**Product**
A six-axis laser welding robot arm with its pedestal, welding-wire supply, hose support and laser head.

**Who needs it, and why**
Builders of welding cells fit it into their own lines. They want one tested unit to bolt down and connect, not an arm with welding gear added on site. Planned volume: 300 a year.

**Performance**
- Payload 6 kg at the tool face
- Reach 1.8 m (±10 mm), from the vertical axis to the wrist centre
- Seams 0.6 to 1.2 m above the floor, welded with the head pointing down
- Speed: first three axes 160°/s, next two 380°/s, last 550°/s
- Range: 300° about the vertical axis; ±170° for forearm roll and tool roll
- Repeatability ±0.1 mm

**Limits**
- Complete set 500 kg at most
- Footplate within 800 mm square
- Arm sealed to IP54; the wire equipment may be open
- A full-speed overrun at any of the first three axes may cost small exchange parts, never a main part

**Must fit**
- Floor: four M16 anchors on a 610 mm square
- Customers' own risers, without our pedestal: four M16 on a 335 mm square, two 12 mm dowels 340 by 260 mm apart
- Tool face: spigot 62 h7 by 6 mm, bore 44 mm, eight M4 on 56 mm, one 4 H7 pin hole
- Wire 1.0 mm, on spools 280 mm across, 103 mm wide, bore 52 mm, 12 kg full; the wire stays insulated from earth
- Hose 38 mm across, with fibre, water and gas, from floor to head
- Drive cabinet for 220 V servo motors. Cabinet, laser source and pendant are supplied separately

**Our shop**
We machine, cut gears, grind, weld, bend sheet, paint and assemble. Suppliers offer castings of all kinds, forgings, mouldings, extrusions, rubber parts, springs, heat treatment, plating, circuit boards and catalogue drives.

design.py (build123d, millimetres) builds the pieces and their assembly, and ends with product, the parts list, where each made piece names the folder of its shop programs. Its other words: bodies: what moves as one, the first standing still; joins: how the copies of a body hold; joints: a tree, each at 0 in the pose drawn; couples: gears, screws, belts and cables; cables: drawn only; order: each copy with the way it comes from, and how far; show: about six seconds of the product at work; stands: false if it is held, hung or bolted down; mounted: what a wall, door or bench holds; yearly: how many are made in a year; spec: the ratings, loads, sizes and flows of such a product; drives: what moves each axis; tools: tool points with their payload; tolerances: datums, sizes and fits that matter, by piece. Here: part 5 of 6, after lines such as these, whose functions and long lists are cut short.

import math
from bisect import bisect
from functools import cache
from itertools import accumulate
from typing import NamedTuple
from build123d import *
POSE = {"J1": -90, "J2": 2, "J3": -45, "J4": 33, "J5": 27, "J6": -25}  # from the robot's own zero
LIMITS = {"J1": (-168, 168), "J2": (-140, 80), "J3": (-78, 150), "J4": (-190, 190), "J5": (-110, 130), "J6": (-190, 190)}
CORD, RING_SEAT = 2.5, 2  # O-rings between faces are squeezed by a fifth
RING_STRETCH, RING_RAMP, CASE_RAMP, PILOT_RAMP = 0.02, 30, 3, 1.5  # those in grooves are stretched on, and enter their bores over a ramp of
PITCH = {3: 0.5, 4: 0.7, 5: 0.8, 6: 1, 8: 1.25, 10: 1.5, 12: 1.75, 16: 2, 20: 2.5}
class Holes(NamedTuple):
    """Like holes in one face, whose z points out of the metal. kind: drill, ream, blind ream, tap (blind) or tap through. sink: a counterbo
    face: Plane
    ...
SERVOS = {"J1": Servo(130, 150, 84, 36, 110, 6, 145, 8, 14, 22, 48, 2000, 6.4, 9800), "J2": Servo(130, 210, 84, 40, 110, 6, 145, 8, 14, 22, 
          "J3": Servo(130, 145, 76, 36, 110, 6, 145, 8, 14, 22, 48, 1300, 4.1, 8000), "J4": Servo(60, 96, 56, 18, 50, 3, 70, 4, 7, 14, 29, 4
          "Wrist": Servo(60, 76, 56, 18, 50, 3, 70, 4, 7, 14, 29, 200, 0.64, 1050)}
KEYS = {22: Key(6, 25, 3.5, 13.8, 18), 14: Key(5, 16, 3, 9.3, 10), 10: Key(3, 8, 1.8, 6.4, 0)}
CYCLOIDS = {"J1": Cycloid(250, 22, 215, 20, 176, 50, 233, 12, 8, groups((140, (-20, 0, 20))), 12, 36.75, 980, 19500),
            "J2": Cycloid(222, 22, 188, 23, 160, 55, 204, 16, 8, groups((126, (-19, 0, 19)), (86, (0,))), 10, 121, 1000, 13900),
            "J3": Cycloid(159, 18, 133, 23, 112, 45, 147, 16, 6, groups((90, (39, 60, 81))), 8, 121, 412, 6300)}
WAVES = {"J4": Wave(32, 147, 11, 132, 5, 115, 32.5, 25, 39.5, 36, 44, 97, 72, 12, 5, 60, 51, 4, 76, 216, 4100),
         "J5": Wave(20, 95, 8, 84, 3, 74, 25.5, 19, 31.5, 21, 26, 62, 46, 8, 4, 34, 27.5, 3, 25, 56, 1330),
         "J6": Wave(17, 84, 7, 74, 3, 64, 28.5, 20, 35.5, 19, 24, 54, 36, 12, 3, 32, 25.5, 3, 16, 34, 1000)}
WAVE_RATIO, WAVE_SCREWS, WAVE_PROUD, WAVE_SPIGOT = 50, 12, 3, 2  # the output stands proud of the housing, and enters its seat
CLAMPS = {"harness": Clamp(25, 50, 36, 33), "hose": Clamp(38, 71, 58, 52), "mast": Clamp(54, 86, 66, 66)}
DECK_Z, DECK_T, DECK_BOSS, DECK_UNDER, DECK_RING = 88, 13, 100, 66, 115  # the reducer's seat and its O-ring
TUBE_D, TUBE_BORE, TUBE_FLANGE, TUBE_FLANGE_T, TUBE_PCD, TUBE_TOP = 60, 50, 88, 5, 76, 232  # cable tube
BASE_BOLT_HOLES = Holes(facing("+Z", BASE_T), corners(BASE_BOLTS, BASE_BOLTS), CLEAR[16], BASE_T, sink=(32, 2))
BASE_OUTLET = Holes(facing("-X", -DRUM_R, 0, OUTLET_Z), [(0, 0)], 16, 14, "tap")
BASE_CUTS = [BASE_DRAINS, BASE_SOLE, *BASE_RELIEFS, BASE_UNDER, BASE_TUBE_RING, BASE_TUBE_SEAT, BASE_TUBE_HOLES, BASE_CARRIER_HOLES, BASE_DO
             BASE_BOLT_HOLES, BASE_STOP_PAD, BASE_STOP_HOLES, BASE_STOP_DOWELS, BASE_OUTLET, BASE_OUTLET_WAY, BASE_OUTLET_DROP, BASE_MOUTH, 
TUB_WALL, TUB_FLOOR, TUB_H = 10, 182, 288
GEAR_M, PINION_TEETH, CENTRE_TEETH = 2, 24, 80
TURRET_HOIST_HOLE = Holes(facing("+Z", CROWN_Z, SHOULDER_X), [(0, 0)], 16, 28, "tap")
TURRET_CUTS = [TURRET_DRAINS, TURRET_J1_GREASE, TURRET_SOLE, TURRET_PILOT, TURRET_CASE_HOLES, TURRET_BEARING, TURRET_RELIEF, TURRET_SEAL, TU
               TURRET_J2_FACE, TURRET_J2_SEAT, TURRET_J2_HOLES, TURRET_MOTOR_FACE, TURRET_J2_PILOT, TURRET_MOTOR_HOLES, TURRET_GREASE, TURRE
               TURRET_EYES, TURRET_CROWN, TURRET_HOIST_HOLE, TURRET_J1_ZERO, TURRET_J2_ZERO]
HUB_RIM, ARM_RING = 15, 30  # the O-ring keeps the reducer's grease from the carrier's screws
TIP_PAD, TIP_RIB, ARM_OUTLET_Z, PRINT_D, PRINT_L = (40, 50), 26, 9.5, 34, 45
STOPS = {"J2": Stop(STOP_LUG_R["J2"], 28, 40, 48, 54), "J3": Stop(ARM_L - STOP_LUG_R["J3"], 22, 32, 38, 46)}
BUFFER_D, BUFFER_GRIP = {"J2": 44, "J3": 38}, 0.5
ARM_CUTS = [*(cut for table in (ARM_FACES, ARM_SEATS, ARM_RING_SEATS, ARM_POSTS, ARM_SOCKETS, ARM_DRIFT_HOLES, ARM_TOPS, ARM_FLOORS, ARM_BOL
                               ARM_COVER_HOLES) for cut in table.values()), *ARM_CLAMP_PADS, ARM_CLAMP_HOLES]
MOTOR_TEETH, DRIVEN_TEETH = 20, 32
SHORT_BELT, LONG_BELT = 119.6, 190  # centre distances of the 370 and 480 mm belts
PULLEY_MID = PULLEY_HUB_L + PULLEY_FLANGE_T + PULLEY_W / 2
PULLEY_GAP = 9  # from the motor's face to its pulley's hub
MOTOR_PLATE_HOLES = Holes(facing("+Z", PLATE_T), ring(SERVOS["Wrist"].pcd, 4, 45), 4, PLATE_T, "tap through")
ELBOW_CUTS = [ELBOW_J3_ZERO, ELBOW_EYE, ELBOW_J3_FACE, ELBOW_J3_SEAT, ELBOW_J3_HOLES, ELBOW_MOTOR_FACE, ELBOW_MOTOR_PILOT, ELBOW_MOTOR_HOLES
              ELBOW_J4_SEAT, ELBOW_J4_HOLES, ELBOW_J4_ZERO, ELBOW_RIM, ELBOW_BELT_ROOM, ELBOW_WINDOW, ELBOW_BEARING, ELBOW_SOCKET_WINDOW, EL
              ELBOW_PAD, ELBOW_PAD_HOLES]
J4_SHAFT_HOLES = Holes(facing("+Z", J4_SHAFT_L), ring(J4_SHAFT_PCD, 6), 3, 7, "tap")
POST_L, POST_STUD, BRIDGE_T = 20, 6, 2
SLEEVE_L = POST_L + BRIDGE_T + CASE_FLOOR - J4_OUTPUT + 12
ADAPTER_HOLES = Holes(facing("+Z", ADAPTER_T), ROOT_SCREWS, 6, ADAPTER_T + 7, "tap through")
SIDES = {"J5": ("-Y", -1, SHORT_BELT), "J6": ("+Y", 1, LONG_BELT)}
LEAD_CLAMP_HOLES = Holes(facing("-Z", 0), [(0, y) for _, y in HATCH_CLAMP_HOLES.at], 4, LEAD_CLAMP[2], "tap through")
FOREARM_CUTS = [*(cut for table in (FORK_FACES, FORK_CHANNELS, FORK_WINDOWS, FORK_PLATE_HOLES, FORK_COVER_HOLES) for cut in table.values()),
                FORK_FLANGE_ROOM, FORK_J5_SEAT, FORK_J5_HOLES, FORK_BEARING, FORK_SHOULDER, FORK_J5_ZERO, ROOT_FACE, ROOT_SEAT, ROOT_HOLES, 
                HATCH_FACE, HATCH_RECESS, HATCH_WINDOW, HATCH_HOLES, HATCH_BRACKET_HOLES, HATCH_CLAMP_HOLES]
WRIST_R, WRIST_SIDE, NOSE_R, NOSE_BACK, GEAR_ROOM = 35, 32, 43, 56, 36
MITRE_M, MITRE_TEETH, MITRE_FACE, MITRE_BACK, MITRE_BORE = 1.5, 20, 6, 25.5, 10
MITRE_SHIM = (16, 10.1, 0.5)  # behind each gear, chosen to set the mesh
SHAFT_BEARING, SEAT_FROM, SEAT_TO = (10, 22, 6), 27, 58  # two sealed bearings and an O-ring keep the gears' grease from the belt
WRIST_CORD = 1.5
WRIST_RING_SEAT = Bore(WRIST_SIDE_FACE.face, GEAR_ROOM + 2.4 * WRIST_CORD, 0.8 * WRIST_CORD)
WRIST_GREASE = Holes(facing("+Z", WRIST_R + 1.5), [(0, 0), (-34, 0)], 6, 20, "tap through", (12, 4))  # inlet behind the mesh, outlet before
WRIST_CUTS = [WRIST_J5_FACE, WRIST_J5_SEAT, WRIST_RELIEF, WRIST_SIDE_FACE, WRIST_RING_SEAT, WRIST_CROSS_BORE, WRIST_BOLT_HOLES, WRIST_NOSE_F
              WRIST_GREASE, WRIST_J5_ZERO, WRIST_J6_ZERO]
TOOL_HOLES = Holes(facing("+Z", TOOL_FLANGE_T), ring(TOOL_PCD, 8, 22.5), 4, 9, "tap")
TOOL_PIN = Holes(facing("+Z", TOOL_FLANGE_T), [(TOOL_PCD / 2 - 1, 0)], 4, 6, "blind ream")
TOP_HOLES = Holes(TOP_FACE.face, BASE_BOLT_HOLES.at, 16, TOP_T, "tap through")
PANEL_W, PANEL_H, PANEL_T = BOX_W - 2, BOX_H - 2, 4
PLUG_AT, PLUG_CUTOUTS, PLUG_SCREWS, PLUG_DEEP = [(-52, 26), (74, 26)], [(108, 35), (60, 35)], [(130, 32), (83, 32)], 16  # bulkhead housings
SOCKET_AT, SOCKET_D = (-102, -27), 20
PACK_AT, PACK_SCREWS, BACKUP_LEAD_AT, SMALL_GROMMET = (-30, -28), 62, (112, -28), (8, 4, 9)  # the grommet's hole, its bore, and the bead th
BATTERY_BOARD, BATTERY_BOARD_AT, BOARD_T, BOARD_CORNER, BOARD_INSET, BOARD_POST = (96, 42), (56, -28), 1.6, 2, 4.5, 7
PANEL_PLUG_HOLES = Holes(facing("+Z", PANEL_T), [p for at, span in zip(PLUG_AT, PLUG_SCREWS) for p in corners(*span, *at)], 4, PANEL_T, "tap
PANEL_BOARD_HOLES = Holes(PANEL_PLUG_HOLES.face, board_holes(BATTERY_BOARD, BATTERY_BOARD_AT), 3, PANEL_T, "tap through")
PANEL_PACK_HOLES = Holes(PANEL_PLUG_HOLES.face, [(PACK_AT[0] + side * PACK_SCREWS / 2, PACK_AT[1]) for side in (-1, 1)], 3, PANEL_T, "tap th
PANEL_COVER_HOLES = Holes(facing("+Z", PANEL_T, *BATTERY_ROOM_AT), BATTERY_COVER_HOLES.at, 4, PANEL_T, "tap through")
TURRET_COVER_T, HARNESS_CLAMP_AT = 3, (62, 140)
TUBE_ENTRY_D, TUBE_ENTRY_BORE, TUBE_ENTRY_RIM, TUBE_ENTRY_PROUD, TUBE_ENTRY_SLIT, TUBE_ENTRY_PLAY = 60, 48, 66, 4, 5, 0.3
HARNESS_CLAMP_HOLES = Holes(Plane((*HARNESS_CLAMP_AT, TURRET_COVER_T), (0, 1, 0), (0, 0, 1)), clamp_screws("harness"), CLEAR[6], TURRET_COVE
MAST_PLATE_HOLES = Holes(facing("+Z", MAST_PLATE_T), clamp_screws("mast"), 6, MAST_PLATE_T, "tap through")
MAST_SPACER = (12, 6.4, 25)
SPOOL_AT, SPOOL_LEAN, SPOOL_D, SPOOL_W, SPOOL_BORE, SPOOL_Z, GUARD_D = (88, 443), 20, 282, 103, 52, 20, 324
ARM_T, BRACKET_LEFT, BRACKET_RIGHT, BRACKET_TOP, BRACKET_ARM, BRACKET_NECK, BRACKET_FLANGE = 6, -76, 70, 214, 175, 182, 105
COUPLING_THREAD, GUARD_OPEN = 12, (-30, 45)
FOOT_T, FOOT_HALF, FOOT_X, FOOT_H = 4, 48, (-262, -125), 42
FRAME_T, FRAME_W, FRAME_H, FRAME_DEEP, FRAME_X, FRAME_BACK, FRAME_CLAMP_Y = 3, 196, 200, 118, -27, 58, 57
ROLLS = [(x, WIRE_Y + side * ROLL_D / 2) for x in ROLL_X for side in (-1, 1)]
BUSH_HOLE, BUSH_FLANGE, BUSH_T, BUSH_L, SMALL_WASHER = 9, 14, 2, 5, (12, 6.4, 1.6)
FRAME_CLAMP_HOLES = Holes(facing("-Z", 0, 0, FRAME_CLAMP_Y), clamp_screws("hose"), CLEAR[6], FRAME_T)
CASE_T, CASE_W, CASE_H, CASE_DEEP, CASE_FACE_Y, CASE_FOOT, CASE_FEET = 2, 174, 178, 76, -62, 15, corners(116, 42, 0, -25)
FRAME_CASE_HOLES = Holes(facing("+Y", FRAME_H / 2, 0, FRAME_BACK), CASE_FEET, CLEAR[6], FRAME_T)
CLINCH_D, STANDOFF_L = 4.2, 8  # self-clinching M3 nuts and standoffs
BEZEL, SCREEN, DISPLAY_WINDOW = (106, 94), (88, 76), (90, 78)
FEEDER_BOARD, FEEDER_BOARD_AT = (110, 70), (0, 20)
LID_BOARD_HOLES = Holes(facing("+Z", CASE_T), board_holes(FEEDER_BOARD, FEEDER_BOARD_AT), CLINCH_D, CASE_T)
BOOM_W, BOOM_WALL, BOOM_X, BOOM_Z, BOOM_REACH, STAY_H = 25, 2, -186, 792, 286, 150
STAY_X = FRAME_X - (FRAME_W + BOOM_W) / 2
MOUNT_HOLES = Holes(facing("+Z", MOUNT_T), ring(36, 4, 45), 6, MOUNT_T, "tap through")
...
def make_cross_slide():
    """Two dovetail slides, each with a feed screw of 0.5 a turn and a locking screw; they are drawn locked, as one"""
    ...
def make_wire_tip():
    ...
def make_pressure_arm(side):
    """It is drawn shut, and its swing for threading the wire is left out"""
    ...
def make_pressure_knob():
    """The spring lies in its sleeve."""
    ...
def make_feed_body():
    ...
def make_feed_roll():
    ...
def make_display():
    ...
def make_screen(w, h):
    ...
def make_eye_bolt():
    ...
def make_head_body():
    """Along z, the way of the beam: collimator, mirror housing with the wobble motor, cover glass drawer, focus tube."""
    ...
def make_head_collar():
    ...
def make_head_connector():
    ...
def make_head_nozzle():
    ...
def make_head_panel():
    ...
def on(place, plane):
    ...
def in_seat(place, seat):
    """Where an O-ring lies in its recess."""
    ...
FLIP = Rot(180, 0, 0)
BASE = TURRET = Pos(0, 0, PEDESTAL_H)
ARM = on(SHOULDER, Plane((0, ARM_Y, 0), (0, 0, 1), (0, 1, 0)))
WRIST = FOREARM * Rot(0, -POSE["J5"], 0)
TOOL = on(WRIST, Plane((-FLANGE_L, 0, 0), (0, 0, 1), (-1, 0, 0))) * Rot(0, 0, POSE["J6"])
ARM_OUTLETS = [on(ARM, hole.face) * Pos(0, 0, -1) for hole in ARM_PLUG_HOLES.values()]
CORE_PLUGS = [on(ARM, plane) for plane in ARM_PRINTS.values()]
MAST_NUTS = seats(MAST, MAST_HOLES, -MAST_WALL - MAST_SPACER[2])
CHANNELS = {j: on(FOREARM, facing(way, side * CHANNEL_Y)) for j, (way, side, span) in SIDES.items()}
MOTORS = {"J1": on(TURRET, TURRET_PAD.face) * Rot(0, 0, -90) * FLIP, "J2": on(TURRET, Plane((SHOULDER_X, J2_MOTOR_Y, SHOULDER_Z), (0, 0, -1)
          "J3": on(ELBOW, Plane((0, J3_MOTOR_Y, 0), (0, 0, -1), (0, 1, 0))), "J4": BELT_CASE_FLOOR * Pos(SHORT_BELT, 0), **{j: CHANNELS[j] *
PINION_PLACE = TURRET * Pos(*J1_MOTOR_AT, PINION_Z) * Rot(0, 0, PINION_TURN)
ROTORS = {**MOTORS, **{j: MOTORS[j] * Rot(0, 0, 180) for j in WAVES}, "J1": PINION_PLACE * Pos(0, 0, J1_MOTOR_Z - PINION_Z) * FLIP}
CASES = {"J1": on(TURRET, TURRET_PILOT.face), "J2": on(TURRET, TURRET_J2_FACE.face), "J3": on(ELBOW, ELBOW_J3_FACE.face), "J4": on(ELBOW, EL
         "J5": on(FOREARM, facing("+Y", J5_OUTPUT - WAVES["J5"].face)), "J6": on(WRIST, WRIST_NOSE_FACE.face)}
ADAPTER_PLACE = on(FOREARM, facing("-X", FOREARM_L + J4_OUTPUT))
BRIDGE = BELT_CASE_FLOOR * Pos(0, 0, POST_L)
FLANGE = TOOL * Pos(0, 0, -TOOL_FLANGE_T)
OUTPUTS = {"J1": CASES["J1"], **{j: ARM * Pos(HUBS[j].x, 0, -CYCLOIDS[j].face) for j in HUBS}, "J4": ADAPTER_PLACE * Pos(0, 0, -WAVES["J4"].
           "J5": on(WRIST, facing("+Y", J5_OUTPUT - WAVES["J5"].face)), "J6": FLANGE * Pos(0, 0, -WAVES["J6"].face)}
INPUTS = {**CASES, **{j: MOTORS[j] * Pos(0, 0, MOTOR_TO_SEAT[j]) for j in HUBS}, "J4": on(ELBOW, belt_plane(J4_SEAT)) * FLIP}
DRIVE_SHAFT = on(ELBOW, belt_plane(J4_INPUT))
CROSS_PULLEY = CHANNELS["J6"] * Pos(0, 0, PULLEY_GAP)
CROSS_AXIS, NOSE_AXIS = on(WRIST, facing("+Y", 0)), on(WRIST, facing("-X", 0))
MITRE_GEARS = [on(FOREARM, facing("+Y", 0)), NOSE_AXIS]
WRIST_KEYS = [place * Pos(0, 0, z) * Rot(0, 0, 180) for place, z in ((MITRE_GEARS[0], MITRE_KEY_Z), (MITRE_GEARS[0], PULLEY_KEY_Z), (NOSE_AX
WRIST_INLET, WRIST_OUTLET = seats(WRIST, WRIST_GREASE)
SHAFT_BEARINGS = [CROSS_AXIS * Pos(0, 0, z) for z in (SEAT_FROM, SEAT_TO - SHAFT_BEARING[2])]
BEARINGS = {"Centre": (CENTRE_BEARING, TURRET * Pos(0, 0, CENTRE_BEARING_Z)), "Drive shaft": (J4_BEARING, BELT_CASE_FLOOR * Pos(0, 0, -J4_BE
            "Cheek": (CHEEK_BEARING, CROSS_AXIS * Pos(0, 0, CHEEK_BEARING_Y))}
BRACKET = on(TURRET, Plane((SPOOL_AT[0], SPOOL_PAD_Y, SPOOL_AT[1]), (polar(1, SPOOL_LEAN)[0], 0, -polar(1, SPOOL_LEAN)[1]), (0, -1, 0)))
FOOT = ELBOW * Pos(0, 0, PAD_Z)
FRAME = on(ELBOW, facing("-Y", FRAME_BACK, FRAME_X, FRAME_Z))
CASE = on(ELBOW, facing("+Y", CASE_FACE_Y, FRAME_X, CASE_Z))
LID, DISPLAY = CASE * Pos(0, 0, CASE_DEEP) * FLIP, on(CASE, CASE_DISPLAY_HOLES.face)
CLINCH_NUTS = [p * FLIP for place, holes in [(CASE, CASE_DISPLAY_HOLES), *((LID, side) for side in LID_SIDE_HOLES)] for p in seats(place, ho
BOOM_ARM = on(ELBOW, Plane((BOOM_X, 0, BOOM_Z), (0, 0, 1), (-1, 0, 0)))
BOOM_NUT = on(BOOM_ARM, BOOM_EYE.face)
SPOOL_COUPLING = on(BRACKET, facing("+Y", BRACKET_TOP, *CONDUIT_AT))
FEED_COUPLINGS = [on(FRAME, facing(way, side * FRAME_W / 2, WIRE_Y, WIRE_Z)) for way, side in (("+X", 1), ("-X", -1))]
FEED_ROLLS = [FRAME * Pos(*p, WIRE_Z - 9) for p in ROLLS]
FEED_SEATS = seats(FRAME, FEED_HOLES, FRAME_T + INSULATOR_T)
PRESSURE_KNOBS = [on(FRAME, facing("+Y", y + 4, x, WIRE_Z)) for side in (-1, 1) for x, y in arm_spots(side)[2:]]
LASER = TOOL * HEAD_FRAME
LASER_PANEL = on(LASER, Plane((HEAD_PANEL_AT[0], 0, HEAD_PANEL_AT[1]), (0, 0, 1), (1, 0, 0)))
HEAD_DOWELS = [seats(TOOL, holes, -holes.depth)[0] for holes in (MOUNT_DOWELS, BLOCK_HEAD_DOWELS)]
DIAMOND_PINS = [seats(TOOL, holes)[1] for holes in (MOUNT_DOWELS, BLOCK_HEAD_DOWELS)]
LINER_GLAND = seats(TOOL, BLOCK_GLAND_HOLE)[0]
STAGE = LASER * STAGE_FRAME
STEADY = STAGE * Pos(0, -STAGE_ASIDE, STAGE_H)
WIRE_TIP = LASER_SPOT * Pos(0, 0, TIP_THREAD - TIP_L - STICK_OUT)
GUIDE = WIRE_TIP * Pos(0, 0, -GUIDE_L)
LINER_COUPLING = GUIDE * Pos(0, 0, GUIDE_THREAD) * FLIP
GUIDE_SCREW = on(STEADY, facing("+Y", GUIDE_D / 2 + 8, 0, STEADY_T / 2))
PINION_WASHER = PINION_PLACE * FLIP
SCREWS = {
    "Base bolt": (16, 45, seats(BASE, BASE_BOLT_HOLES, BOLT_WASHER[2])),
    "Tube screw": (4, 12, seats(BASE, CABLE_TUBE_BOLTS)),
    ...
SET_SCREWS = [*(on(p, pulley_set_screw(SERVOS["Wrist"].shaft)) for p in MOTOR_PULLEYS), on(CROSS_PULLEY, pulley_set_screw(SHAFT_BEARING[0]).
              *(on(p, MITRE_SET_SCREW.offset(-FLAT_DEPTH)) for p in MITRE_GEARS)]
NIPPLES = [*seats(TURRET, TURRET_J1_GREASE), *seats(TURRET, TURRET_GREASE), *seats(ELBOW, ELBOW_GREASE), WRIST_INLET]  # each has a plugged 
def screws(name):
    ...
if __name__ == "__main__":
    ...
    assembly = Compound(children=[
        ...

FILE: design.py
        CHANNELS["J5"] * Pos(0, 0, PULLEY_GAP + PULLEY_MID) * make_belt(SHORT_BELT, DRIVEN_TEETH),  # Short belt-2
        CHANNELS["J6"] * Pos(0, 0, PULLEY_GAP + PULLEY_MID) * make_belt(LONG_BELT, MOTOR_TEETH),  # Long belt-1
        *screws("J5 case screw"),  # J5 case screw
        *screws("J5 pulley screw"),  # J5 pulley screw
        *screws("J5 motor screw"),  # J5 motor screw
        *screws("J5 plate screw"),  # J5 plate screw
        *screws("J5 cover screw"),  # J5 cover screw
        *screws("J6 motor screw"),  # J6 motor screw
        *screws("J6 plate screw"),  # J6 plate screw
        *screws("J6 cover screw"),  # J6 cover screw
        WRIST * make_wrist_housing(),  # Wrist housing-1
        WRIST_OUTLET * make_set_screw(WRIST_GREASE.d, 6),  # Wrist plug-1
        in_seat(WRIST, WRIST_RING_SEAT) * make_o_ring(GEAR_ROOM, WRIST_CORD),  # Wrist O-ring-1
        CROSS_AXIS * make_bearing_seat(),  # Bearing seat-1
        BEARINGS["Cheek"][1] * make_bearing_ring(BEARINGS["Cheek"][0], False),  # Cheek bearing inner ring-1
        BEARINGS["Cheek"][1] * make_bearing_ring(BEARINGS["Cheek"][0], True),  # Cheek bearing outer ring-1
        MITRE_GEARS[0] * make_cross_shaft(),  # Cross shaft-1
        *[p * make_bearing_ring(SHAFT_BEARING, False) for p in SHAFT_BEARINGS],  # Shaft bearing inner ring
        *[p * make_bearing_ring(SHAFT_BEARING, True) for p in SHAFT_BEARINGS],  # Shaft bearing outer ring
        CROSS_AXIS * Pos(0, 0, SEAT_TO) * make_ring(*SHAFT_SPACER),  # Shaft spacer-1
        CROSS_PULLEY * make_motor_pulley(SHAFT_BEARING[0], False),  # Cross shaft pulley-1
        *[p * make_mitre_gear() for p in MITRE_GEARS],  # Mitre gear
        *[p * Pos(0, 0, MITRE_BACK) * make_ring(*MITRE_SHIM) for p in MITRE_GEARS],  # Shim
        *[p * make_key(MITRE_BORE) for p in WRIST_KEYS],  # Wrist key
        NOSE_AXIS * make_stub_shaft(),  # Stub shaft-1
        CASES["J6"] * make_wave_housing("J6"),  # J6 reducer case-1
        OUTPUTS["J6"] * make_wave_output("J6"),  # J6 reducer output-1
        INPUTS["J6"] * make_wave_input("J6"),  # J6 reducer input-1
        FLANGE * make_tool_flange(),  # Tool flange-1
        on(FLANGE, TOOL_PIN.face) * Pos(*TOOL_PIN.at[0]) * Rot(0, 0, 90) * make_diamond_pin(*FLANGE_PIN, FLANGE_PIN_PROUD),  # Flange pin-1
        *screws("Wrist screw"),  # Wrist screw
        *screws("Stub shaft screw"),  # Stub shaft screw
        *screws("J6 case screw"),  # J6 case screw
        *screws("Flange screw"),  # Flange screw
        TOOL * make_head_mount(),  # Head mount-1
        TOOL * make_head_bracket(),  # Head bracket-1
        *[p * make_pin(*HEAD_DOWEL) for p in HEAD_DOWELS],  # Head dowel
        *[p * make_diamond_pin(*HEAD_DOWEL, DOWEL_PROUD) for p in DIAMOND_PINS],  # Diamond pin
        LASER * make_head_body(),  # Head body-1
        LASER * make_head_collar(),  # Head collar-1
        LASER * make_head_connector(),  # Head connector-1
        LASER * make_head_nozzle(),  # Head nozzle-1
        LASER_PANEL * make_head_panel(),  # Head panel-1
        LASER_PANEL * Pos(0, 0, HEAD_PANEL_T - 1) * make_screen(*HEAD_SCREEN),  # Head screen-1
        STAGE * make_cross_slide(),  # Cross slide-1
        *screws("Cross slide screw"),  # Cross slide screw
        STEADY * make_guide_steady(),  # Guide steady-1
        *screws("Steady screw"),  # Steady screw
        GUIDE * make_wire_guide(),  # Wire guide-1
        *[p * make_insulating_bush() for p in FEED_SEATS],  # Insulating bush
        LINER_COUPLING * make_liner_coupling(),  # Liner coupling-1
        LINER_GLAND * make_liner_gland(),  # Liner gland-1
        GUIDE_SCREW * make_set_screw(4, 8),  # Guide screw-1
        WIRE_TIP * make_wire_tip(),  # Wire tip-1
        *screws("Mount screw"),  # Mount screw
        *screws("Head bracket screw"),  # Head bracket screw
        *screws("Head screw"),  # Head screw
        BRACKET * make_spool_bracket(),  # Spool bracket-1
        BRACKET * Pos(0, 0, ARM_T) * make_spool_guard(),  # Spool guard-1
        BRACKET * make_spindle(),  # Spindle-1
        BRACKET * make_spool_hub(),  # Spool hub-1
        BRACKET * Pos(0, 0, SPOOL_Z) * make_spool(),  # Spool-1
        BRACKET * Pos(0, 0, SPOOL_Z) * make_wire_coil(),  # Wire coil-1
        BRACKET * Pos(0, 0, SPOOL_Z + SPOOL_W) * make_spool_nut(),  # Spool nut-1
        SPOOL_COUPLING * make_coupling(LONG_COUPLING),  # Long coupling-1
        *[p * make_coupling(SHORT_COUPLING) for p in FEED_COUPLINGS],  # Short coupling
        *[p * FLIP * make_nut(COUPLING_THREAD) for p in [BRACKET, SPOOL_COUPLING * Pos(0, 0, -ARM_T), *(c * Pos(0, 0, -FRAME_T) for c in FEED_COUPLINGS)]],  # Nut
        FOOT * make_feeder_foot(),  # Feeder foot-1
        FRAME * make_feeder_frame(),  # Feeder frame-1
        FOOT * Pos(BOOM_X, 0, FOOT_T) * make_boom_post(),  # Boom post-1
        FOOT * Pos(STAY_X, 0, FOOT_T) * make_boom_stay(),  # Boom stay-1
        BOOM_ARM * make_boom_arm(),  # Boom arm-1
        BOOM_NUT * Pos(0, 0, -BOOM_W) * FLIP * make_eye_bolt(),  # Eye bolt-1
        BOOM_NUT * make_nut(6),  # Eye bolt nut-1
        *[p * FLIP * make_nut(6) for p in seats(TURRET * Pos(0, 0, TUB_H), HARNESS_CLAMP_HOLES, -TURRET_COVER_T) + seats(FRAME, FRAME_CLAMP_HOLES, -FRAME_T) + seats(FRAME, FRAME_CASE_HOLES, -FRAME_T) + MAST_NUTS],  # Small nut
        FRAME * Pos(0, 0, FRAME_T) * make_feeder_insulator(),  # Feeder insulator-1
        FRAME * make_feed_body(),  # Feeder body-1
        *[p * make_feed_roll() for p in FEED_ROLLS],  # Feed roll
        FRAME * make_pressure_arm(1),  # Inlet pressure arm-1
        FRAME * make_pressure_arm(-1),  # Outlet pressure arm-1
        *[p * make_pressure_knob() for p in PRESSURE_KNOBS],  # Pressure knob
        *[p * Pos(0, 0, BUSH_T) * make_ring(*SMALL_WASHER) for p in FEED_SEATS],  # Small washer
        *[p * make_ring(*CASE_SPACER) for p in seats(FRAME, FRAME_CASE_HOLES)],  # Box spacer
        CASE * make_control_box(),  # Control box-1
        DISPLAY * make_display(),  # Display-1
        DISPLAY * Pos(0, 0, 3) * make_screen(*SCREEN),  # Display screen-1
        LID * make_box_lid(),  # Box lid-1
        *[p * make_clinch_nut() for p in CLINCH_NUTS],  # Clinch nut
        *[p * make_ring(CLINCH_D, 3, STANDOFF_L) for p in seats(LID, LID_BOARD_HOLES, -CASE_T)],  # Standoff
        LID * Pos(*FEEDER_BOARD_AT, STANDOFF_L) * make_feeder_board(),  # Feeder board-1
        *screws("Spool bracket screw"),  # Spool bracket screw
        *screws("Foot screw"),  # Foot screw
        *screws("Feeder screw"),  # Feeder screw
        *screws("Feeder clamp screw"),  # Feeder clamp screw
        *screws("Box screw"),  # Box screw
        *screws("Display screw"),  # Display screw
        *screws("Feeder board screw"),  # Feeder board screw
        *screws("Lid screw"),  # Lid screw
    ])


# ================================================================ the product
BLUE, BLACK, YELLOW = "#0a8fd0 paint", "#17181a paint", "#f2b40c paint"
STEEL, DARK, ALLOY, RUBBER = "steel", "blackened steel", "aluminium", "black rubber"


def made(name, material, finish, *cuts):
    return {name: {"folder": name.lower().replace(" ", "_"), "material": material, "finish": finish, **({"threads": threads(*cuts)} if threads(*cuts) else {})}}


def bought(name, finish, material, grams=None, *tapped):
    return {"bought": name, "finish": finish, "material": material, **({"grams": round(grams)} if grams else {}), **({"threads": list(tapped)} if tapped else {})}


def spot(place, *p):
    return [round(v, 3) for v in (place * Pos(*p)).position]


def thread(d, start, end, male=True, pitch=None, place=Pos()):
    return {"male": male, "d": d, "pitch": pitch or PITCH[d], "from": spot(place, 0, 0, start), "to": spot(place, 0, 0, end)}


def servo_pieces(name):
    s = SERVOS[name]
    unit = f"AC servo motor, frame {s.frame}, 220 V {s.watts} W {s.torque} N m, with 24 V brake and absolute encoder"
    parts = {"housing": (BLACK, ALLOY, 0.27), "stator": ("copper", STEEL, 0.38), "brake": (DARK, STEEL, 0.13), "encoder": ("black plastic", "PBT-GF30", 0.02), "rotor": (STEEL, STEEL, 0.2)}
    tapped = {"rotor": [thread(6, s.shaft_l, s.shaft_l - 17, False)] * (s.frame > 100), "housing": [thread(J4_PLUG_D, 0, -J4_PLUG_STEM, False, 1, socket.location) for socket in J4_SOCKETS.values() if name == "J4"]}
    return {f"{name} motor {part}": bought(unit, finish, material, share * s.grams, *tapped.get(part, [])) for part, (finish, material, share) in parts.items()}


def reducer_pieces(joint):
    if joint in CYCLOIDS:
        c = CYCLOIDS[joint]
        unit, grams = f"cycloidal reducer {c.ratio:g}:1, {c.rated} N m{', hollow' * (joint == 'J1')}", c.grams
        parts = {"case": (0.36, []), "carrier": (0.6, threads(carrier_holes(joint))), "input": (0, threads(CENTRE_HOLES) * (joint == "J1"))}
    else:
        w = WAVES[joint]
        unit, grams = f"hollow strain wave reducer, size {w.size}, {WAVE_RATIO}:1, {w.rated} N m", w.grams
        parts = {"case": (0.66, []), "output": (0.26, threads(wave_holes(joint)[1])), "input": (0, threads(wave_holes(joint)[2]))}
    return {f"{joint} reducer {part}": bought(unit, DARK, STEEL, share * grams, *tapped) for part, (share, tapped) in parts.items()}


def bearing_pieces(name, unit, grams):
    return {f"{name} bearing {part} ring": bought(unit, STEEL, "bearing steel 100Cr6", share * grams) for part, share in (("inner", 0.4), ("outer", 0.6))}


def pulley_piece(bore, flanges):
    return bought(f"timing pulley HTD 5M, {MOTOR_TEETH} teeth, {flanges}, bore {bore} with keyway", ALLOY, ALLOY, None, *threads(Holes(pulley_set_screw(bore), [(0, 0)], 4, 5, "tap through")))


S235, SHEET, CAST_ALLOY, C45, GEAR_STEEL, EPDM, FOAM = "mild steel S235", "steel DC01", "aluminium A356", "steel C45", "alloy steel 42CrMo4", "rubber EPDM", "foam"
LASER_HEAD, FEEDER, BRAKE_HUB = "fibre laser wobble welding head 2 kW with display, 24 V", "four-roll wire drive 24 V 40 W with motor encoder", "wire spool hub with friction brake"
TOUCH_DISPLAY, NBR, STAINLESS = "touch display 4 inch, 5 V, serial", "rubber NBR", "stainless steel 304"
PIECES = {
    **made("Floor plate", S235, "#4b4a48 paint"), **made("Column", S235, BLACK), **made("Brace", S235, BLACK), **made("Top plate", S235, BLACK, TOP_HOLES),
    **made("Base", "cast iron", BLUE, *BASE_CUTS), **made("Cable tube", C45, DARK), **made("Stop block", S235, DARK),
    **made("Shoulder stop pin", S235, DARK), **made("Elbow stop pin", S235, DARK), **made("Battery cover", "ABS", "black plastic"), **made("Battery gasket", FOAM, RUBBER),
    **made("Connector plate", S235, BLACK, PANEL_PLUG_HOLES, PANEL_BOARD_HOLES, PANEL_PACK_HOLES, PANEL_COVER_HOLES), **made("Battery board", "FR4", "green plastic"),
    **made("Turret", "ductile iron", BLUE, *TURRET_CUTS), **made("Turret cover", S235, BLACK), **made("Cable mast", S235, BLACK), **made("Mast plate", S235, BLACK, MAST_PLATE_HOLES),
    **made("Centre gear", GEAR_STEEL, STEEL), **made("Pinion", GEAR_STEEL, STEEL),
    **made("Lower arm", "ductile iron", BLUE, *ARM_CUTS), **made("Shoulder cover", S235, BLUE), **made("Elbow cover", S235, BLUE),
    **made("Elbow housing", CAST_ALLOY, BLUE, *ELBOW_CUTS), **made("Belt cover", CAST_ALLOY, BLUE), **made("Port plate", S235, BLACK),
    **made("Drive shaft", C45, STEEL, J4_SHAFT_HOLES), **made("Driven pulley", "aluminium 6061-T6", ALLOY), **made("Motor plate", S235, "zinc steel", MOTOR_PLATE_HOLES),
    **made("J4 motor plate", S235, "zinc steel", MOTOR_PLATE_HOLES), **made("J4 pulley", "aluminium 6061-T6", ALLOY), **made("Socket plate", S235, "zinc steel"),
    **made("Socket bracket", S235, "zinc steel"), **made("Hatch cover", S235, BLUE), **made("Sleeve bridge", STAINLESS, "stainless steel"),
    **made("Forearm adapter", "aluminium 7075-T6", BLUE, ADAPTER_HOLES), **made("Cable sleeve", STAINLESS, "stainless steel"),
    **made("Forearm", CAST_ALLOY, BLUE, *FOREARM_CUTS), **made("Side cover", CAST_ALLOY, BLUE), **made("Wrist housing", CAST_ALLOY, BLUE, *WRIST_CUTS),
    **made("Bearing seat", C45, STEEL), **made("Cross shaft", C45, STEEL), **made("Stub shaft", C45, STEEL), **made("Tool flange", C45, DARK, TOOL_HOLES),
    **made("Head mount", "aluminium 6061-T6", ALLOY, MOUNT_HOLES), **made("Head bracket", "aluminium 6061-T6", ALLOY, BLOCK_GLAND_HOLE),
    "Wire guide": {**made("Wire guide", STAINLESS, "stainless steel")["Wire guide"], "threads": [thread(GUIDE_D, 0, GUIDE_THREAD + 2), thread(GUIDE_D, GUIDE_L, GUIDE_L - GUIDE_THREAD - 2)]},
    **made("Guide steady", "phenolic laminate", "black plastic", STEADY_SET_HOLE), **made("Spool bracket", S235, BLACK), **made("Feeder foot", S235, BLACK), **made("Feeder frame", S235, BLACK),
    **made("Boom post", S235, BLACK), **made("Boom stay", S235, BLACK), **made("Boom arm", S235, BLACK),
    **made("Control box", SHEET, YELLOW), **made("Box lid", SHEET, YELLOW), **made("Feeder board", "FR4", "green plastic"),
    **made("Feeder insulator", "acetal (POM)", "#a8861e plastic"), **made("Panel gasket", EPDM, RUBBER), **made("Belt gasket", EPDM, RUBBER), **made("Side gasket", FOAM, RUBBER),
    **{name: piece for unit in SERVOS for name, piece in servo_pieces(unit).items()},
    **{name: piece for joint in POSE for name, piece in reducer_pieces(joint).items()},
    **bearing_pieces("Centre", "ball bearing 6816, 80 x 100 x 10", 150), **bearing_pieces("Drive shaft", "ball bearing 6808-2RS, 40 x 52 x 7", 34),
    **bearing_pieces("Cheek", "ball bearing 6812-2RS, 60 x 78 x 10", 105), **bearing_pieces("Shaft", "ball bearing 6900-2RS C3, 10 x 22 x 6", 10),
    **{name: {"bought": f"ISO4762 M{d}x{length}", "finish": DARK} for name, (d, length, _) in SCREWS.items()},
    **{f"{name} O-ring": {"bought": f"ORING {bore}x{cord}"} for name, bore, cord in [("Tube", TUBE_D, CORD), ("Deck", DECK_RING, CORD), ("Carrier", ARM_RING, CORD), ("Wrist", GEAR_ROOM, WRIST_CORD)]},
    **{f"{name} O-ring": bought(f"O-ring {groove / (1 + RING_STRETCH):.0f} x {CORD}", RUBBER, NBR) for name, groove in [*((f"{j} case", c.body - 4) for j, c in CYCLOIDS.items()), ("Motor", SERVOS["J1"].pilot - 4)]},
    "Head dowel": {"bought": "ISO2338 5x16"}, "Guide screw": {"bought": "ISO4026 M4x8"}, "Small washer": {"bought": "ISO7089 M6"}, "Wrist plug": {"bought": "ISO4026 M6x6"},
    "Set screw": {"bought": "ISO4026 M4x5"}, "Washer": {"bought": "ISO7089 M16"}, "Anchor nut": {"bought": "ISO4032 M16"},
    "Nut": {"bought": "ISO4032 M12"}, "Eye bolt nut": {"bought": "ISO4032 M6"}, "Small nut": {"bought": "ISO4032 M6"}, "Dowel": {"bought": "ISO2338 12x40"},
    "Stop dowel": {"bought": "ISO2338 16x35"}, "Pinion screw": {"bought": "ISO10642 M6x20", "finish": DARK},
    **{name: bought(f"diamond locating pin, shank {d} m6 x {length - proud}, head {d - DIAMOND_PLAY:g} x {proud}", STEEL, STEEL)
       for name, (d, length), proud in (("Diamond pin", HEAD_DOWEL, DOWEL_PROUD), ("Flange pin", FLANGE_PIN, FLANGE_PIN_PROUD))},
    "Clinch nut": {"bought": "CLINCH M3"}, "Standoff": {"bought": f"STANDOFF M3x{STANDOFF_L}"}, "Earth nut": {"bought": "ISO4032 M6"},
    "Earth lug": bought("bare crimp ring terminal M6, 1.5-2.5 mm2", "tin", "copper"), "Toothed washer": bought("serrated lock washer DIN 6798 A 6.4", "zinc steel", STEEL),
    "Anchor": bought("floor anchor M16, above the floor", "zinc steel", STEEL, None, thread(16, 0, ANCHOR_H)),  # 190 long and bonded into the concrete
    **{name: bought(f"parallel key DIN 6885 A {key.wide} x {key.wide} x {key.long}", STEEL, C45) for name, key in zip(("Key", "Small key", "Wrist key"), KEYS.values())},
    "Pinion washer": bought("countersunk shaft end washer 6.6 x 30 x 5", STEEL, STEEL), "Shim": bought("shim ring DIN 988, 10 x 16 x 0.5", STEEL, STEEL),

    "Lifting eye": bought("lifting eye bolt DIN 580 M12, 340 kg", "zinc steel", STEEL, None, thread(LIFTING_EYE[0], 0, -LIFTING_EYE[1])),
    "Post": bought(f"hexagon standoff M4 x {POST_L}, male and female", "zinc steel", STEEL, None, thread(4, 0, -POST_STUD), thread(4, POST_L, POST_L - 10, False)),
    "Insulating bush": bought("insulating shoulder bush M6", "white plastic", "PA6-GF30"),
    "Shaft spacer": bought("spacer ring 10 x 13 x 3", STEEL, STEEL), "Board spacer": bought(f"round spacer M3 x {BOARD_POST}", "white plastic", "PA6"), "Box spacer": bought("round spacer M6 x 15", DARK, STEEL),
    "Tube seal": bought("shaft seal 60 x 80 x 8", RUBBER, NBR), "Grommet": bought("rubber grommet 34, for 2 mm sheet", RUBBER, EPDM),
    **{name: bought(f"polyurethane tube, 90 Shore A, {STOPS[j].d} x {BUFFER_D[j]} x {STOPS[j].out}", "#0a8fd0 plastic", "TPU") for j, name in (("J2", "Buffer"), ("J3", "Elbow buffer"))},
    "Entry frame": bought("split cable entry frame 24 B with ten strain relief grommets, three of them for two cables, IP54", "black plastic", "PA6", 110),
    "Tube entry": bought(f"slit snap-in guide ring {TUBE_ENTRY_D} with bristles, clear bore {TUBE_ENTRY_BORE}, for {TURRET_COVER_T} mm sheet", "black plastic", "PA6"),
    "Mast grip": bought("split rubber insert for a 54 bore, a 25 harness and four cables", RUBBER, NBR), "Mast spacer": bought(f"round spacer M6 x {MAST_SPACER[2]}", DARK, STEEL),
    **{name: bought(f"socket taper plug M{d}", DARK, STEEL, None, thread(d, 0, -10)) for name, d in (("Grease plug", BASE_OUTLET.d), ("Hoist plug", TURRET_HOIST_HOLE.d), ("Screw plug", 12))},
    "Core plug": bought(f"ribbed blanking plug {PRINT_D}", RUBBER, EPDM), "Small grommet": bought(f"push-in rubber grommet {SMALL_GROMMET[0]}, for {PANEL_T} mm sheet", RUBBER, EPDM),
    "Sleeve bush": bought("flanged polymer plain bush 25 x 28 x 16", "#3a3c3e plastic", "acetal (POM)"), "Cable grip": bought("split rubber sealing insert for a 23 bore and four cables", RUBBER, NBR),
    "Lead clamp": bought("split cable clamp for four cables of 6 to 7, with tapped cover plate", "black plastic", "PA6", 14, *threads(LEAD_CLAMP_HOLES)),
    "Grease nipple": bought("grease nipple M6, DIN 71412 A", "brass", STEEL, None, thread(6, 0, -5.5)),
    **{f"{kind.capitalize()} clamp": bought(f"pipe clamp DIN 3015, {c.bore}", "black plastic", "PP") for kind, c in CLAMPS.items()},
    "Power connector": bought("heavy duty connector 24 B, bulkhead housing with modules, 12 poles 690 V 40 A, 20 poles 500 V 16 A and earth", "grey paint", ALLOY, 330),
    "Signal connector": bought("heavy duty connector 10 B, bulkhead housing with insert, 42 poles and earth, 250 V 10 A", "grey paint", ALLOY, 160),
    "User socket": bought("circular panel socket M20, 16 pins", "nickel", "brass C360", 30, thread(SOCKET_D, 0, -PLUG_DEEP, pitch=1)),
    "Socket nut": bought("panel nut M20 x 1", "nickel", "brass C360", None, thread(SOCKET_D, 0, 3, False, 1)),
    **{f"{name} {part}": bought(f"keyed crimp housing, {kind}, {rating}", finish, "PA6", 4) for part, kind in (("socket", "snap-in panel socket"), ("plug", "plug with latch"))
       for name, rating, finish in (("Motor", "4.2 mm pitch, 6 poles, 600 V 9 A", "white plastic"), ("Encoder", "3 mm pitch, 8 poles, 250 V 5 A", "black plastic"))},
    **{name: bought(f"angled plug M12, {rating}", "black plastic", "PA6", 20, thread(J4_PLUG_D, 0, -J4_PLUG_STEM, pitch=1))
       for name, rating in (("J4 plug", "A-coded, IEC 61076-2-101, 8 poles, screened, 30 V 2 A"), ("J4 power plug", "M-coded, IEC 61076-2-111, 5 poles and earth, 630 V 8 A"))},
    "Battery pack": bought("encoder battery pack, lithium thionyl chloride 3.6 V 5.2 Ah, fused", "purple plastic", "ABS", 48),
    "Motor pulley": pulley_piece(SERVOS["Wrist"].shaft, "two flanges"), "Cross shaft pulley": pulley_piece(SHAFT_BEARING[0], "no flanges"),
    "Short belt": bought("timing belt HTD 370-5M-9", RUBBER, "rubber CR"), "Long belt": bought("timing belt HTD 480-5M-9", RUBBER, "rubber CR"),
    "Mitre gear": bought(f"mitre gear m{MITRE_M}, {MITRE_TEETH} teeth, hardened, with keyway", STEEL, C45, None, *threads(Holes(MITRE_SET_SCREW, [(0, 0)], 4, 5, "tap through"))),
    "Head body": bought(LASER_HEAD, ALLOY, ALLOY, 2100, *threads(HEAD_HOLES, HEAD_STAGE_HOLES)), "Head collar": bought(LASER_HEAD, "#b4361c paint", ALLOY, 250), "Head connector": bought(LASER_HEAD, "stainless steel", STEEL, 420),
    "Head nozzle": bought(LASER_HEAD, "copper", "copper"), "Head panel": bought(LASER_HEAD, "#b4361c paint", ALLOY, 220), "Head screen": bought(LASER_HEAD, "#2f45e0 plastic", "PC"),
    "Spindle": bought(BRAKE_HUB, "zinc steel", STEEL, None, thread(COUPLING_THREAD, 0, -16)), "Spool hub": bought(BRAKE_HUB, "black plastic", "PA6", 220, thread(40, SPOOL_Z + SPOOL_W - 1, SPOOL_Z + SPOOL_W + 16, pitch=3)),
    "Spool nut": bought("spool nut 40 x 3", "black plastic", "PA6", None, thread(40, 0, 16, False, 3)), "Spool guard": bought("spool guard for 300 mm spools", "clear", "PC"),
    "Spool": bought("spool of welding wire 1.0 mm, 280 across", "#2b2c2e plastic", "PS", 750), "Wire coil": bought("spool of welding wire 1.0 mm, 280 across", "stainless steel", STEEL, 11000),
    "Long coupling": bought("insulated wire conduit coupling M12 with kink guard", "nickel", "brass C360", 120, thread(COUPLING_THREAD, 0, -18)),
    "Short coupling": bought("insulated wire conduit coupling M12", "nickel", "brass C360", None, thread(COUPLING_THREAD, 0, -18)),
    "Liner coupling": bought("wire liner coupling M6 with collet nut", "brass", "brass C360", None, thread(GUIDE_D, 0, GUIDE_THREAD, False)),
    "Liner gland": bought("collet gland M12, for 7 mm", "nickel", "brass C360", None, thread(COUPLING_THREAD, 0, -8)),
    "Cross slide": bought("XY dovetail stage 25 x 25 with feed screws and locks", "black paint", ALLOY, 60, *threads(STAGE_HOLES)),
    "Wire tip": bought("wire feed tip M6, for 1.0 mm wire", "copper", "copper", None, thread(GUIDE_D, 0, -TIP_THREAD, False)),
    "Eye bolt": bought("eye bolt M6 x 34", "zinc steel", STEEL, None, thread(6, 0, -34)),
    "Feeder body": bought(FEEDER, "#3a3c3e paint", ALLOY, 2100, *threads(FEED_HOLES), *(thread(6, 34, 14, place=FRAME.inverse() * knob) for knob in PRESSURE_KNOBS)), "Feed roll": bought(FEEDER, STEEL, STEEL, 90),
    **{f"{end} pressure arm": bought(FEEDER, "#3a3c3e paint", ALLOY, 30) for end in ("Inlet", "Outlet")}, "Pressure knob": bought(FEEDER, "black plastic", "PA6", 20, thread(6, 15, 40, False)),
    "Display": bought(TOUCH_DISPLAY, "black plastic", "ABS", 160), "Display screen": bought(TOUCH_DISPLAY, "#2222d8 plastic", "PC"),
}
COUNTS = {**{name: len(places) for name, (_, _, places) in SCREWS.items()}, "Brace": 4, "Anchor": 4, "Anchor nut": 4, "Dowel": 2, "Feed roll": 4, "Box spacer": 4, "Board spacer": 4,
          "Standoff": 4, "Clinch nut": 8, "Small washer": 4, "Insulating bush": 4, "Motor socket": 4, "Motor plug": 4, "Encoder socket": 4, "Encoder plug": 4,
          **dict.fromkeys(("Lifting eye", "Carrier O-ring", "Screw plug", "Port plate", "Post", "Stop dowel", "Head dowel", "Diamond pin", "Core plug", "Motor plate", "Side cover", "Side gasket", "Short coupling",
                           "Pressure knob", "Shaft bearing inner ring", "Shaft bearing outer ring", "Harness clamp", "Mast spacer"), 2)}


def each(*names):
    """The copies that these names stand for; a name without a number means all of its copies."""
    return [copy for name in names for copy in ([name] if name[-1].isdigit() else [f"{name}-{k + 1}" for k in range(COUNTS.get(name, 1))])]


def some(name, first, last):
    return [f"{name}-{k}" for k in range(first, last + 1)]


def motor(joint, *parts):
    name, copy = ("Wrist", list(SIDES).index(joint) + 1) if joint in SIDES else (joint, 1)
    return [f"{name} motor {part}-{copy}" for part in parts or ("housing", "stator", "brake", "encoder")]


def way(place, sign=1):
    return [round(sign * v, 6) for v in place.z_axis.direction]


HEAD_PARTS = each("Head body", "Head collar", "Head connector", "Head nozzle", "Head panel", "Head screen")
# The wrist harness's connectors, in the elbow and in the forearm
LEAD_COPIES = {part: [[f"{name} {part}-{k}" for name in ("Motor", "Encoder") for k in pair] for pair in ((1, 2), (3, 4))] for part in ("socket", "plug")}
FEEDER_PARTS = each("Feeder body", "Inlet pressure arm", "Outlet pressure arm", "Pressure knob")
BODIES = {
    "frame": each("Floor plate"),
    "turret": each("Turret", "J1 reducer case", "J1 case O-ring", "J1 case screw", "Centre bearing outer ring", "Tube seal", *motor("J1"), "J1 motor screw", *some("Motor O-ring", 1, 2), *some("Grease nipple", 1, 2),
                   "Lifting eye", "Hoist plug", "Turret cover", "Tube entry", "Turret cover screw", "Harness clamp", "Harness clamp screw", "J2 reducer case", "J2 case O-ring", "J2 case screw", *motor("J2"), "J2 motor screw",
                   "Spool bracket", "Spool bracket screw", "Spool guard", "Spindle", "Long coupling", *some("Nut", 1, 2), *some("Small nut", 1, 2),
                   "Cable mast", "Mast plate", "Mast clamp", "Mast grip", "Mast clamp screw", "Return clamp screw", "Mast spacer", *some("Small nut", 9, 10)),
    "J1 centre gear": each("Centre gear", "J1 reducer input", "Centre gear screw", "Centre bearing inner ring"),
    "J1 rotor": each(*motor("J1", "rotor"), "Key-1", "Pinion", "Pinion washer", "Pinion screw"),
    "spool": each("Spool hub", "Spool", "Wire coil", "Spool nut"),
    "J2 rotor": each(*motor("J2", "rotor"), "Key-2", "J2 reducer input", "J2 end bolt"),
    "lower arm": each("Lower arm", "J2 reducer carrier", "J2 carrier screw", "J3 reducer carrier", "J3 carrier screw", "Shoulder cover", "Elbow cover", "Hand hole screw", *some("Grommet", 1, 2), "Buffer", "Elbow buffer", "Carrier O-ring",
                      "Shoulder stop pin", "Elbow stop pin", "Screw plug", "Core plug", *some("Hose clamp", 1, 2), "Hose clamp screw"),
    "elbow": each("Elbow housing", "J3 reducer case", "J3 case O-ring", "J3 case screw", *motor("J3"), "J3 motor screw", "Motor O-ring-3", "Grease nipple-3", "Port plate", *some("Grommet", 3, 4),
                  "Front port screw", "Rear port screw", "J4 reducer case", "J4 case screw", "Drive shaft bearing outer ring", *motor("J4"), "J4 plug", "J4 power plug", "J4 motor screw", "J4 motor plate", "J4 plate screw", "Short belt-1",
                  "Post", "Sleeve bridge", "Bridge screw", "Cable sleeve", "Cable grip", "Socket plate", "Socket plate screw", *LEAD_COPIES["socket"][0], *LEAD_COPIES["plug"][0],
                  "Belt gasket", "Belt cover", "Belt cover screw", "Feeder foot", "Foot screw", "Feeder frame", "Boom post", "Boom stay", "Boom arm", "Eye bolt", "Eye bolt nut", "Feeder insulator", *FEEDER_PARTS, "Feeder screw", "Short coupling",
                  "Insulating bush", "Small washer", *some("Nut", 3, 4), "Hose clamp-3", "Feeder clamp screw", "Box spacer", "Box screw", "Control box", "Display", "Display screen", "Display screw", "Box lid", "Grommet-5", "Lid screw",
                  "Feeder board", "Feeder board screw", "Standoff", "Clinch nut", *some("Small nut", 3, 8)),
    "J3 rotor": each(*motor("J3", "rotor"), "Key-3", "J3 reducer input", "J3 end bolt"),
    "J4 shaft": each("J4 reducer input", "Drive shaft", "Drive shaft screw", "Drive shaft bearing inner ring", "J4 pulley", "J4 pulley screw"),
    "J4 rotor": each(*motor("J4", "rotor"), "Small key-1", "Motor pulley-1", "Set screw-1"),
    "forearm": each("J4 reducer output", "Forearm adapter", "Adapter screw", "Sleeve bush", "Forearm", "Forearm screw", "J5 reducer case", "J5 case screw", "Cheek bearing outer ring", *motor("J5"), *motor("J6"),
                    "Socket bracket", "Socket bracket screw", *LEAD_COPIES["socket"][1], *LEAD_COPIES["plug"][1], "Lead clamp", "Lead clamp screw", "Hatch cover", "Hatch screw",
                    "Motor plate", "J5 motor screw", "J6 motor screw", "J5 plate screw", "J6 plate screw", "Short belt-2", "Long belt", "Side gasket", "Side cover", "J5 cover screw", "J6 cover screw"),
    "J5 shaft": each("J5 reducer input", "Driven pulley", "J5 pulley screw"),
    "J5 rotor": each(*motor("J5", "rotor"), "Small key-2", "Motor pulley-2", "Set screw-2"),
    "J6 rotor": each(*motor("J6", "rotor"), "Small key-3", "Motor pulley-3", "Set screw-3"),
    "wrist": each("J5 reducer output", "Wrist housing", "Grease nipple-4", "Wrist plug", "Wrist O-ring", "Bearing seat", "Wrist screw", "Cheek bearing inner ring", "Shaft bearing outer ring", "J6 reducer case", "J6 case screw"),
    "cross shaft": each("Cross shaft", "Shaft bearing inner ring", "Shaft spacer", "Cross shaft pulley", "Set screw-4", "Mitre gear-1", "Set screw-5", "Shim-1", *some("Wrist key", 1, 2)),
    "J6 shaft": each("J6 reducer input", "Stub shaft", "Stub shaft screw", "Mitre gear-2", "Set screw-6", "Shim-2", "Wrist key-3"),
    "flange": each("J6 reducer output", "Tool flange", "Flange screw", "Flange pin", "Head mount", "Mount screw", "Head bracket", "Head bracket screw", *HEAD_PARTS, "Head screw",
                   "Head dowel", "Diamond pin", "Liner gland", "Cross slide", "Cross slide screw", "Guide steady", "Steady screw", "Wire guide", "Guide screw", "Liner coupling", "Wire tip"),
    **{f"roll {k}": [f"Feed roll-{k}"] for k in range(1, len(ROLLS) + 1)},
}


def hinge(name, parent, moves, place, sign=1, **words):
    limits = {"range": [limit - POSE[name] for limit in LIMITS[name]]} if name in POSE else {}
    return {"name": name, "type": "hinge", "on": parent, "moves": moves, "at": spot(place), "axis": way(place, sign), **limits, **words}


JOINTS = [
    hinge("J1", "frame", "turret", TURRET), hinge("J2", "turret", "lower arm", CASES["J2"]), hinge("J3", "lower arm", "elbow", CASES["J3"]), hinge("J4", "elbow", "forearm", CASES["J4"], -1),
    hinge("J5", "forearm", "wrist", CROSS_AXIS, -1), hinge("J6", "wrist", "flange", TOOL),
    *(hinge(name, parent, name, place) for name, parent, place in [
        ("J1 centre gear", "turret", TURRET), ("J1 rotor", "turret", PINION_PLACE), ("J2 rotor", "turret", MOTORS["J2"]), ("J3 rotor", "elbow", MOTORS["J3"]), ("J4 shaft", "elbow", DRIVE_SHAFT),
        ("J4 rotor", "elbow", MOTORS["J4"]), ("J5 shaft", "forearm", CHANNELS["J5"]), ("J5 rotor", "forearm", MOTORS["J5"]), ("J6 shaft", "wrist", NOSE_AXIS), ("cross shaft", "wrist", CROSS_AXIS),
        ("J6 rotor", "forearm", MOTORS["J6"])]),
    hinge("spool", "turret", "spool", BRACKET, holds_by=["Spool hub-1", "Spindle-1"]),
    *(hinge(f"roll {k}", "elbow", f"roll {k}", place) for k, place in enumerate(FEED_ROLLS, 1)),  # the wire drive's motor and gears turn all four together
]
COUPLES = [
    *({"follows": shaft, "drive": j, "ratio": sign * (CYCLOIDS[j].ratio if j in CYCLOIDS else WAVE_RATIO), "between": [f"{j} reducer input-1", f"{j} reducer {part}-1"], "unit": True}
      for j, shaft, sign, part in [("J1", "J1 centre gear", -1, "carrier"), ("J2", "J2 rotor", 1, "carrier"), ("J3", "J3 rotor", -1, "carrier"), ("J4", "J4 shaft", -1, "output"),
                                   ("J5", "J5 shaft", -1, "output"), ("J6", "J6 shaft", -1, "output")]),
    {"follows": "J1 rotor", "drive": "J1 centre gear", "ratio": -CENTRE_TEETH / PINION_TEETH, "between": ["Pinion-1", "Centre gear-1"]},
    {"follows": "cross shaft", "drive": "J6 shaft", "ratio": -1, "between": ["Mitre gear-1", "Mitre gear-2"]},  # the J6 motor also turns with J5, as its drive says
    {"follows": "J4 rotor", "drive": "J4 shaft", "between": ["Motor pulley-1", "J4 pulley-1"], "belt": "Short belt-1"},
    {"follows": "J5 rotor", "drive": "J5 shaft", "between": ["Motor pulley-2", "Driven pulley-1"], "belt": "Short belt-2"},
    {"follows": "J6 rotor", "drive": "cross shaft", "between": ["Motor pulley-3", "Cross shaft pulley-1"], "belt": "Long belt-1"},
]


def drive(joint, speed, stage=1, **words):
    """The motor's torque through its gearing, as far as the reducer bears it."""
    s, gear = SERVOS.get(joint, SERVOS["Wrist"]), CYCLOIDS.get(joint) or WAVES[joint]
    ratio, efficiency, most = (gear.ratio, 0.8, 2.5 * gear.rated) if joint in CYCLOIDS else (WAVE_RATIO, 0.7, gear.peak)
    torque = s.torque * stage * ratio * efficiency
    return {"joint": joint, "by": motor(joint, "stator", "rotor"), "rated": int(min(torque, gear.rated)), "peak": int(min(3 * torque, most)), "speed": speed, "brake": True, **words}


WELDS = [("Column-1", "Floor plate-1"), ("Column-1", "Top plate-1"), *((brace, plate) for brace in each("Brace") for plate in each("Floor plate", "Top plate")),
         *((piece, "Feeder foot-1") for piece in each("Feeder frame", "Boom post", "Boom stay")), ("Boom stay-1", "Feeder frame-1"), ("Boom arm-1", "Boom post-1"), ("Cable sleeve-1", "Sleeve bridge-1"),
         ("Cable mast-1", "Turret cover-1"), ("Mast plate-1", "Cable mast-1")]
PRESSED = [*((dowel, "Top plate-1") for dowel in each("Dowel")), ("Flange pin-1", "Tool flange-1"), ("Tube seal-1", "Turret-1"),
           *((copy, "Lower arm-1") for copy in each("Shoulder stop pin", "Elbow stop pin", "Core plug")), ("Buffer-1", "Shoulder stop pin-1"), ("Elbow buffer-1", "Elbow stop pin-1"),
           *((dowel, "Base-1") for dowel in each("Stop dowel")), ("Sleeve bush-1", "Forearm adapter-1"), ("Cable grip-1", "Cable sleeve-1"),
           ("Head dowel-1", "Head mount-1"), ("Diamond pin-1", "Head mount-1"), ("Head dowel-2", "Head bracket-1"), ("Diamond pin-2", "Head bracket-1"),
           *((nut, "Control box-1") for nut in some("Clinch nut", 1, 4)), *((copy, "Box lid-1") for copy in each(*some("Clinch nut", 5, 8), "Standoff")),
           ("Centre bearing inner ring-1", "Centre gear-1"), ("Drive shaft bearing inner ring-1", "Drive shaft-1"), ("Cheek bearing inner ring-1", "Bearing seat-1"),
           *((copy, "Cross shaft-1") for copy in each("Shaft bearing inner ring")), *((copy, "Bearing seat-1") for copy in each("Shaft bearing outer ring"))]

SNAPPED = [pair for plate, sockets, plugs in zip(each("Socket plate", "Socket bracket"), *LEAD_COPIES.values()) for socket, plug in zip(sockets, plugs) for pair in ((socket, plate), (plug, socket))]


def first(*names):
    return {"put": each(*names)}


def put(place, travel, *names):
    """They come from the side the place's z points to; from the opposite side if travel is negative."""
    return {"put": [copy for name in names for copy in ([name] if name[0] == "@" else each(name))], "from": way(place, math.copysign(1, travel)), "travel": abs(travel)}


def drive_in(*names):
    return [put(SCREWS[name][2][0], SCREWS[name][1] + 2, name) for name in names]


def sideways(name, first_copy, places, axis, lift):
    """One by one they come in toward an axis, and then go down into their places."""
    def path(place):
        out = (axis.inverse() * place).position
        return [list(place.z_axis.direction * lift), list((axis * Pos(Vector(out.X, out.Y).normalized() * 200)).position - axis.position)]
    return [{"put": [f"{name}-{k}"], "path": path(place)} for k, place in enumerate(places, first_copy)]


def group(name, *steps):
    return {"group": name, "steps": list(steps)}


def reducer(joint):
    return each(*(f"{joint} reducer {part}" for part in (("case", "output", "input") if joint in WAVES else ("case", "carrier", "input")[:3 if joint == "J1" else 2])))


def bearing(name, copy=1):
    return [f"{name} bearing {part} ring-{copy}" for part in ("inner", "outer")]


def set_screw(k):
    return put(SET_SCREWS[k - 1], 8, f"Set screw-{k}")


def wrist_key(k):
    return put(WRIST_KEYS[k - 1] * Rot(0, 90, 0), 10, f"Wrist key-{k}")


def large_motor(joint, *steps):
    k = list(CYCLOIDS).index(joint) + 1
    return group(f"{joint} motor", first(*motor(joint), *motor(joint, "rotor")), put(MOTORS[joint], 50, f"Motor O-ring-{k}"), put(ROTORS[joint] * Rot(0, 90, 0), 10, f"Key-{k}"), *steps)


def sealed_reducer(joint, *steps):
    return group(f"{joint} reducer", first(*reducer(joint)), put(CASES[joint], -20, f"{joint} case O-ring"), *steps)


def belt_motor(joint):
    k = list(WAVES).index(joint) + 1
    return [group(f"{joint} motor", first(*motor(joint), *motor(joint, "rotor")), put(MOTORS[joint], 35, f"Motor plate-{k - 1}" if joint in SIDES else "J4 motor plate"), *drive_in(f"{joint} motor screw"),
                  put(ROTORS[joint] * Rot(0, 90, 0), 10, f"Small key-{k}"), put(MOTORS[joint], 30, f"Motor pulley-{k}"), set_screw(k)),
            put(MOTORS[joint], 140, f"@{joint} motor"), *drive_in(f"{joint} plate screw")]


def wound(name):
    # an endless belt, laid over its pulleys while the motor is slid in
    return {"put": each(name), "in_place": "wound"}


def grommeted(name, place, plate, grommet):
    return [group(name, first(plate), put(place, 10, grommet)), put(place, 20, f"@{name}")]


ORDER = [
    first("Floor plate"), put(BASE, 30, "Column"), put(BASE, 30, "Brace"), put(BASE, 30, "Top plate"), put(BASE, 60, "Anchor"), put(BASE, 40, *some("Washer", 1, 4)), put(BASE, 40, "Anchor nut"), put(BASE, 30, "Dowel"),
    group("turret", first("Turret"), put(TURRET, -110, "Tube seal"),
          sealed_reducer("J1", put(TURRET, 20, "Centre gear"), *drive_in("Centre gear screw"), put(TURRET, 20, *bearing("Centre"))), put(TURRET, -100, "@J1 reducer"), *drive_in("J1 case screw")),
    group("body", first("Base"), put(BASE, 30, "Stop dowel"), put(BASE, 30, "Stop block"), *drive_in("Stop screw"), put(on(BASE, BASE_OUTLET.face), 12, "Grease plug"),
          put(BASE, 10, "Deck O-ring"), put(BASE, 200, "@turret"), *drive_in("J1 carrier screw"),
          put(BASE, -10, "Tube O-ring"), put(BASE, -240, "Cable tube"), *drive_in("Tube screw")),
    put(BASE, 40, "@body"), *sideways("Washer", 5, seats(BASE, BASE_BOLT_HOLES), BASE, 5), *sideways("Base bolt", 1, SCREWS["Base bolt"][2], BASE, 50),
    large_motor("J1", put(MOTORS["J1"], 45, "Pinion"), put(MOTORS["J1"], 10, "Pinion washer"), put(PINION_WASHER, 22, "Pinion screw")), put(TURRET, 130, "@J1 motor"), *drive_in("J1 motor screw"),
    put(TURRET, 20, "Grease nipple-1"), put(MOTORS["J2"], -30, "Grease nipple-2"),
    sealed_reducer("J2"), put(CASES["J2"], 40, "@J2 reducer"), *drive_in("J2 case screw"),
    group("lower arm", first("Lower arm"), put(ARM, -45, "Shoulder stop pin", "Elbow stop pin"), put(ARM, -50, "Buffer", "Elbow buffer"), put(ARM, -10, "Carrier O-ring"),
          *(put(place, 15, f"{name}-{k}") for name, places in (("Core plug", CORE_PLUGS), ("Screw plug", ARM_OUTLETS)) for k, place in enumerate(places, 1))),
    put(ARM, 40, "@lower arm"), *drive_in("J2 carrier screw"),
    large_motor("J2", put(MOTORS["J2"], 45, "J2 reducer input"), *drive_in("J2 end bolt")), put(MOTORS["J2"], -160, "@J2 motor"), *drive_in("J2 motor screw"),
    group("elbow", first("Elbow housing"), sealed_reducer("J3"), put(CASES["J3"], 40, "@J3 reducer"), *drive_in("J3 case screw"),
          group("J4 reducer", first(*reducer("J4")), put(DRIVE_SHAFT, 15, "Drive shaft"), *drive_in("Drive shaft screw")), put(CASES["J4"], 200, "@J4 reducer"), *drive_in("J4 case screw"),
          put(DRIVE_SHAFT, 30, *bearing("Drive shaft")), put(DRIVE_SHAFT, 20, "J4 pulley"), *drive_in("J4 pulley screw"), *belt_motor("J4"), wound("Short belt-1"),
          group("adapter", first("Forearm adapter"), put(ADAPTER_PLACE, 20, "Sleeve bush")), put(ADAPTER_PLACE, 30, "@adapter"), *drive_in("Adapter screw"), put(BRIDGE, 10, "Post"),
          group("sleeve", first("Sleeve bridge"), put(BRIDGE, -10, "Cable sleeve")), put(BRIDGE, SLEEVE_L + 10, "@sleeve"), *drive_in("Bridge screw")),
    put(ARM, -60, "@elbow"), *drive_in("J3 carrier screw"), put(NIPPLES[2], 15, "Grease nipple-3"),
    large_motor("J3", put(MOTORS["J3"], 45, "J3 reducer input"), *drive_in("J3 end bolt")), put(MOTORS["J3"], -160, "@J3 motor"), *drive_in("J3 motor screw"),
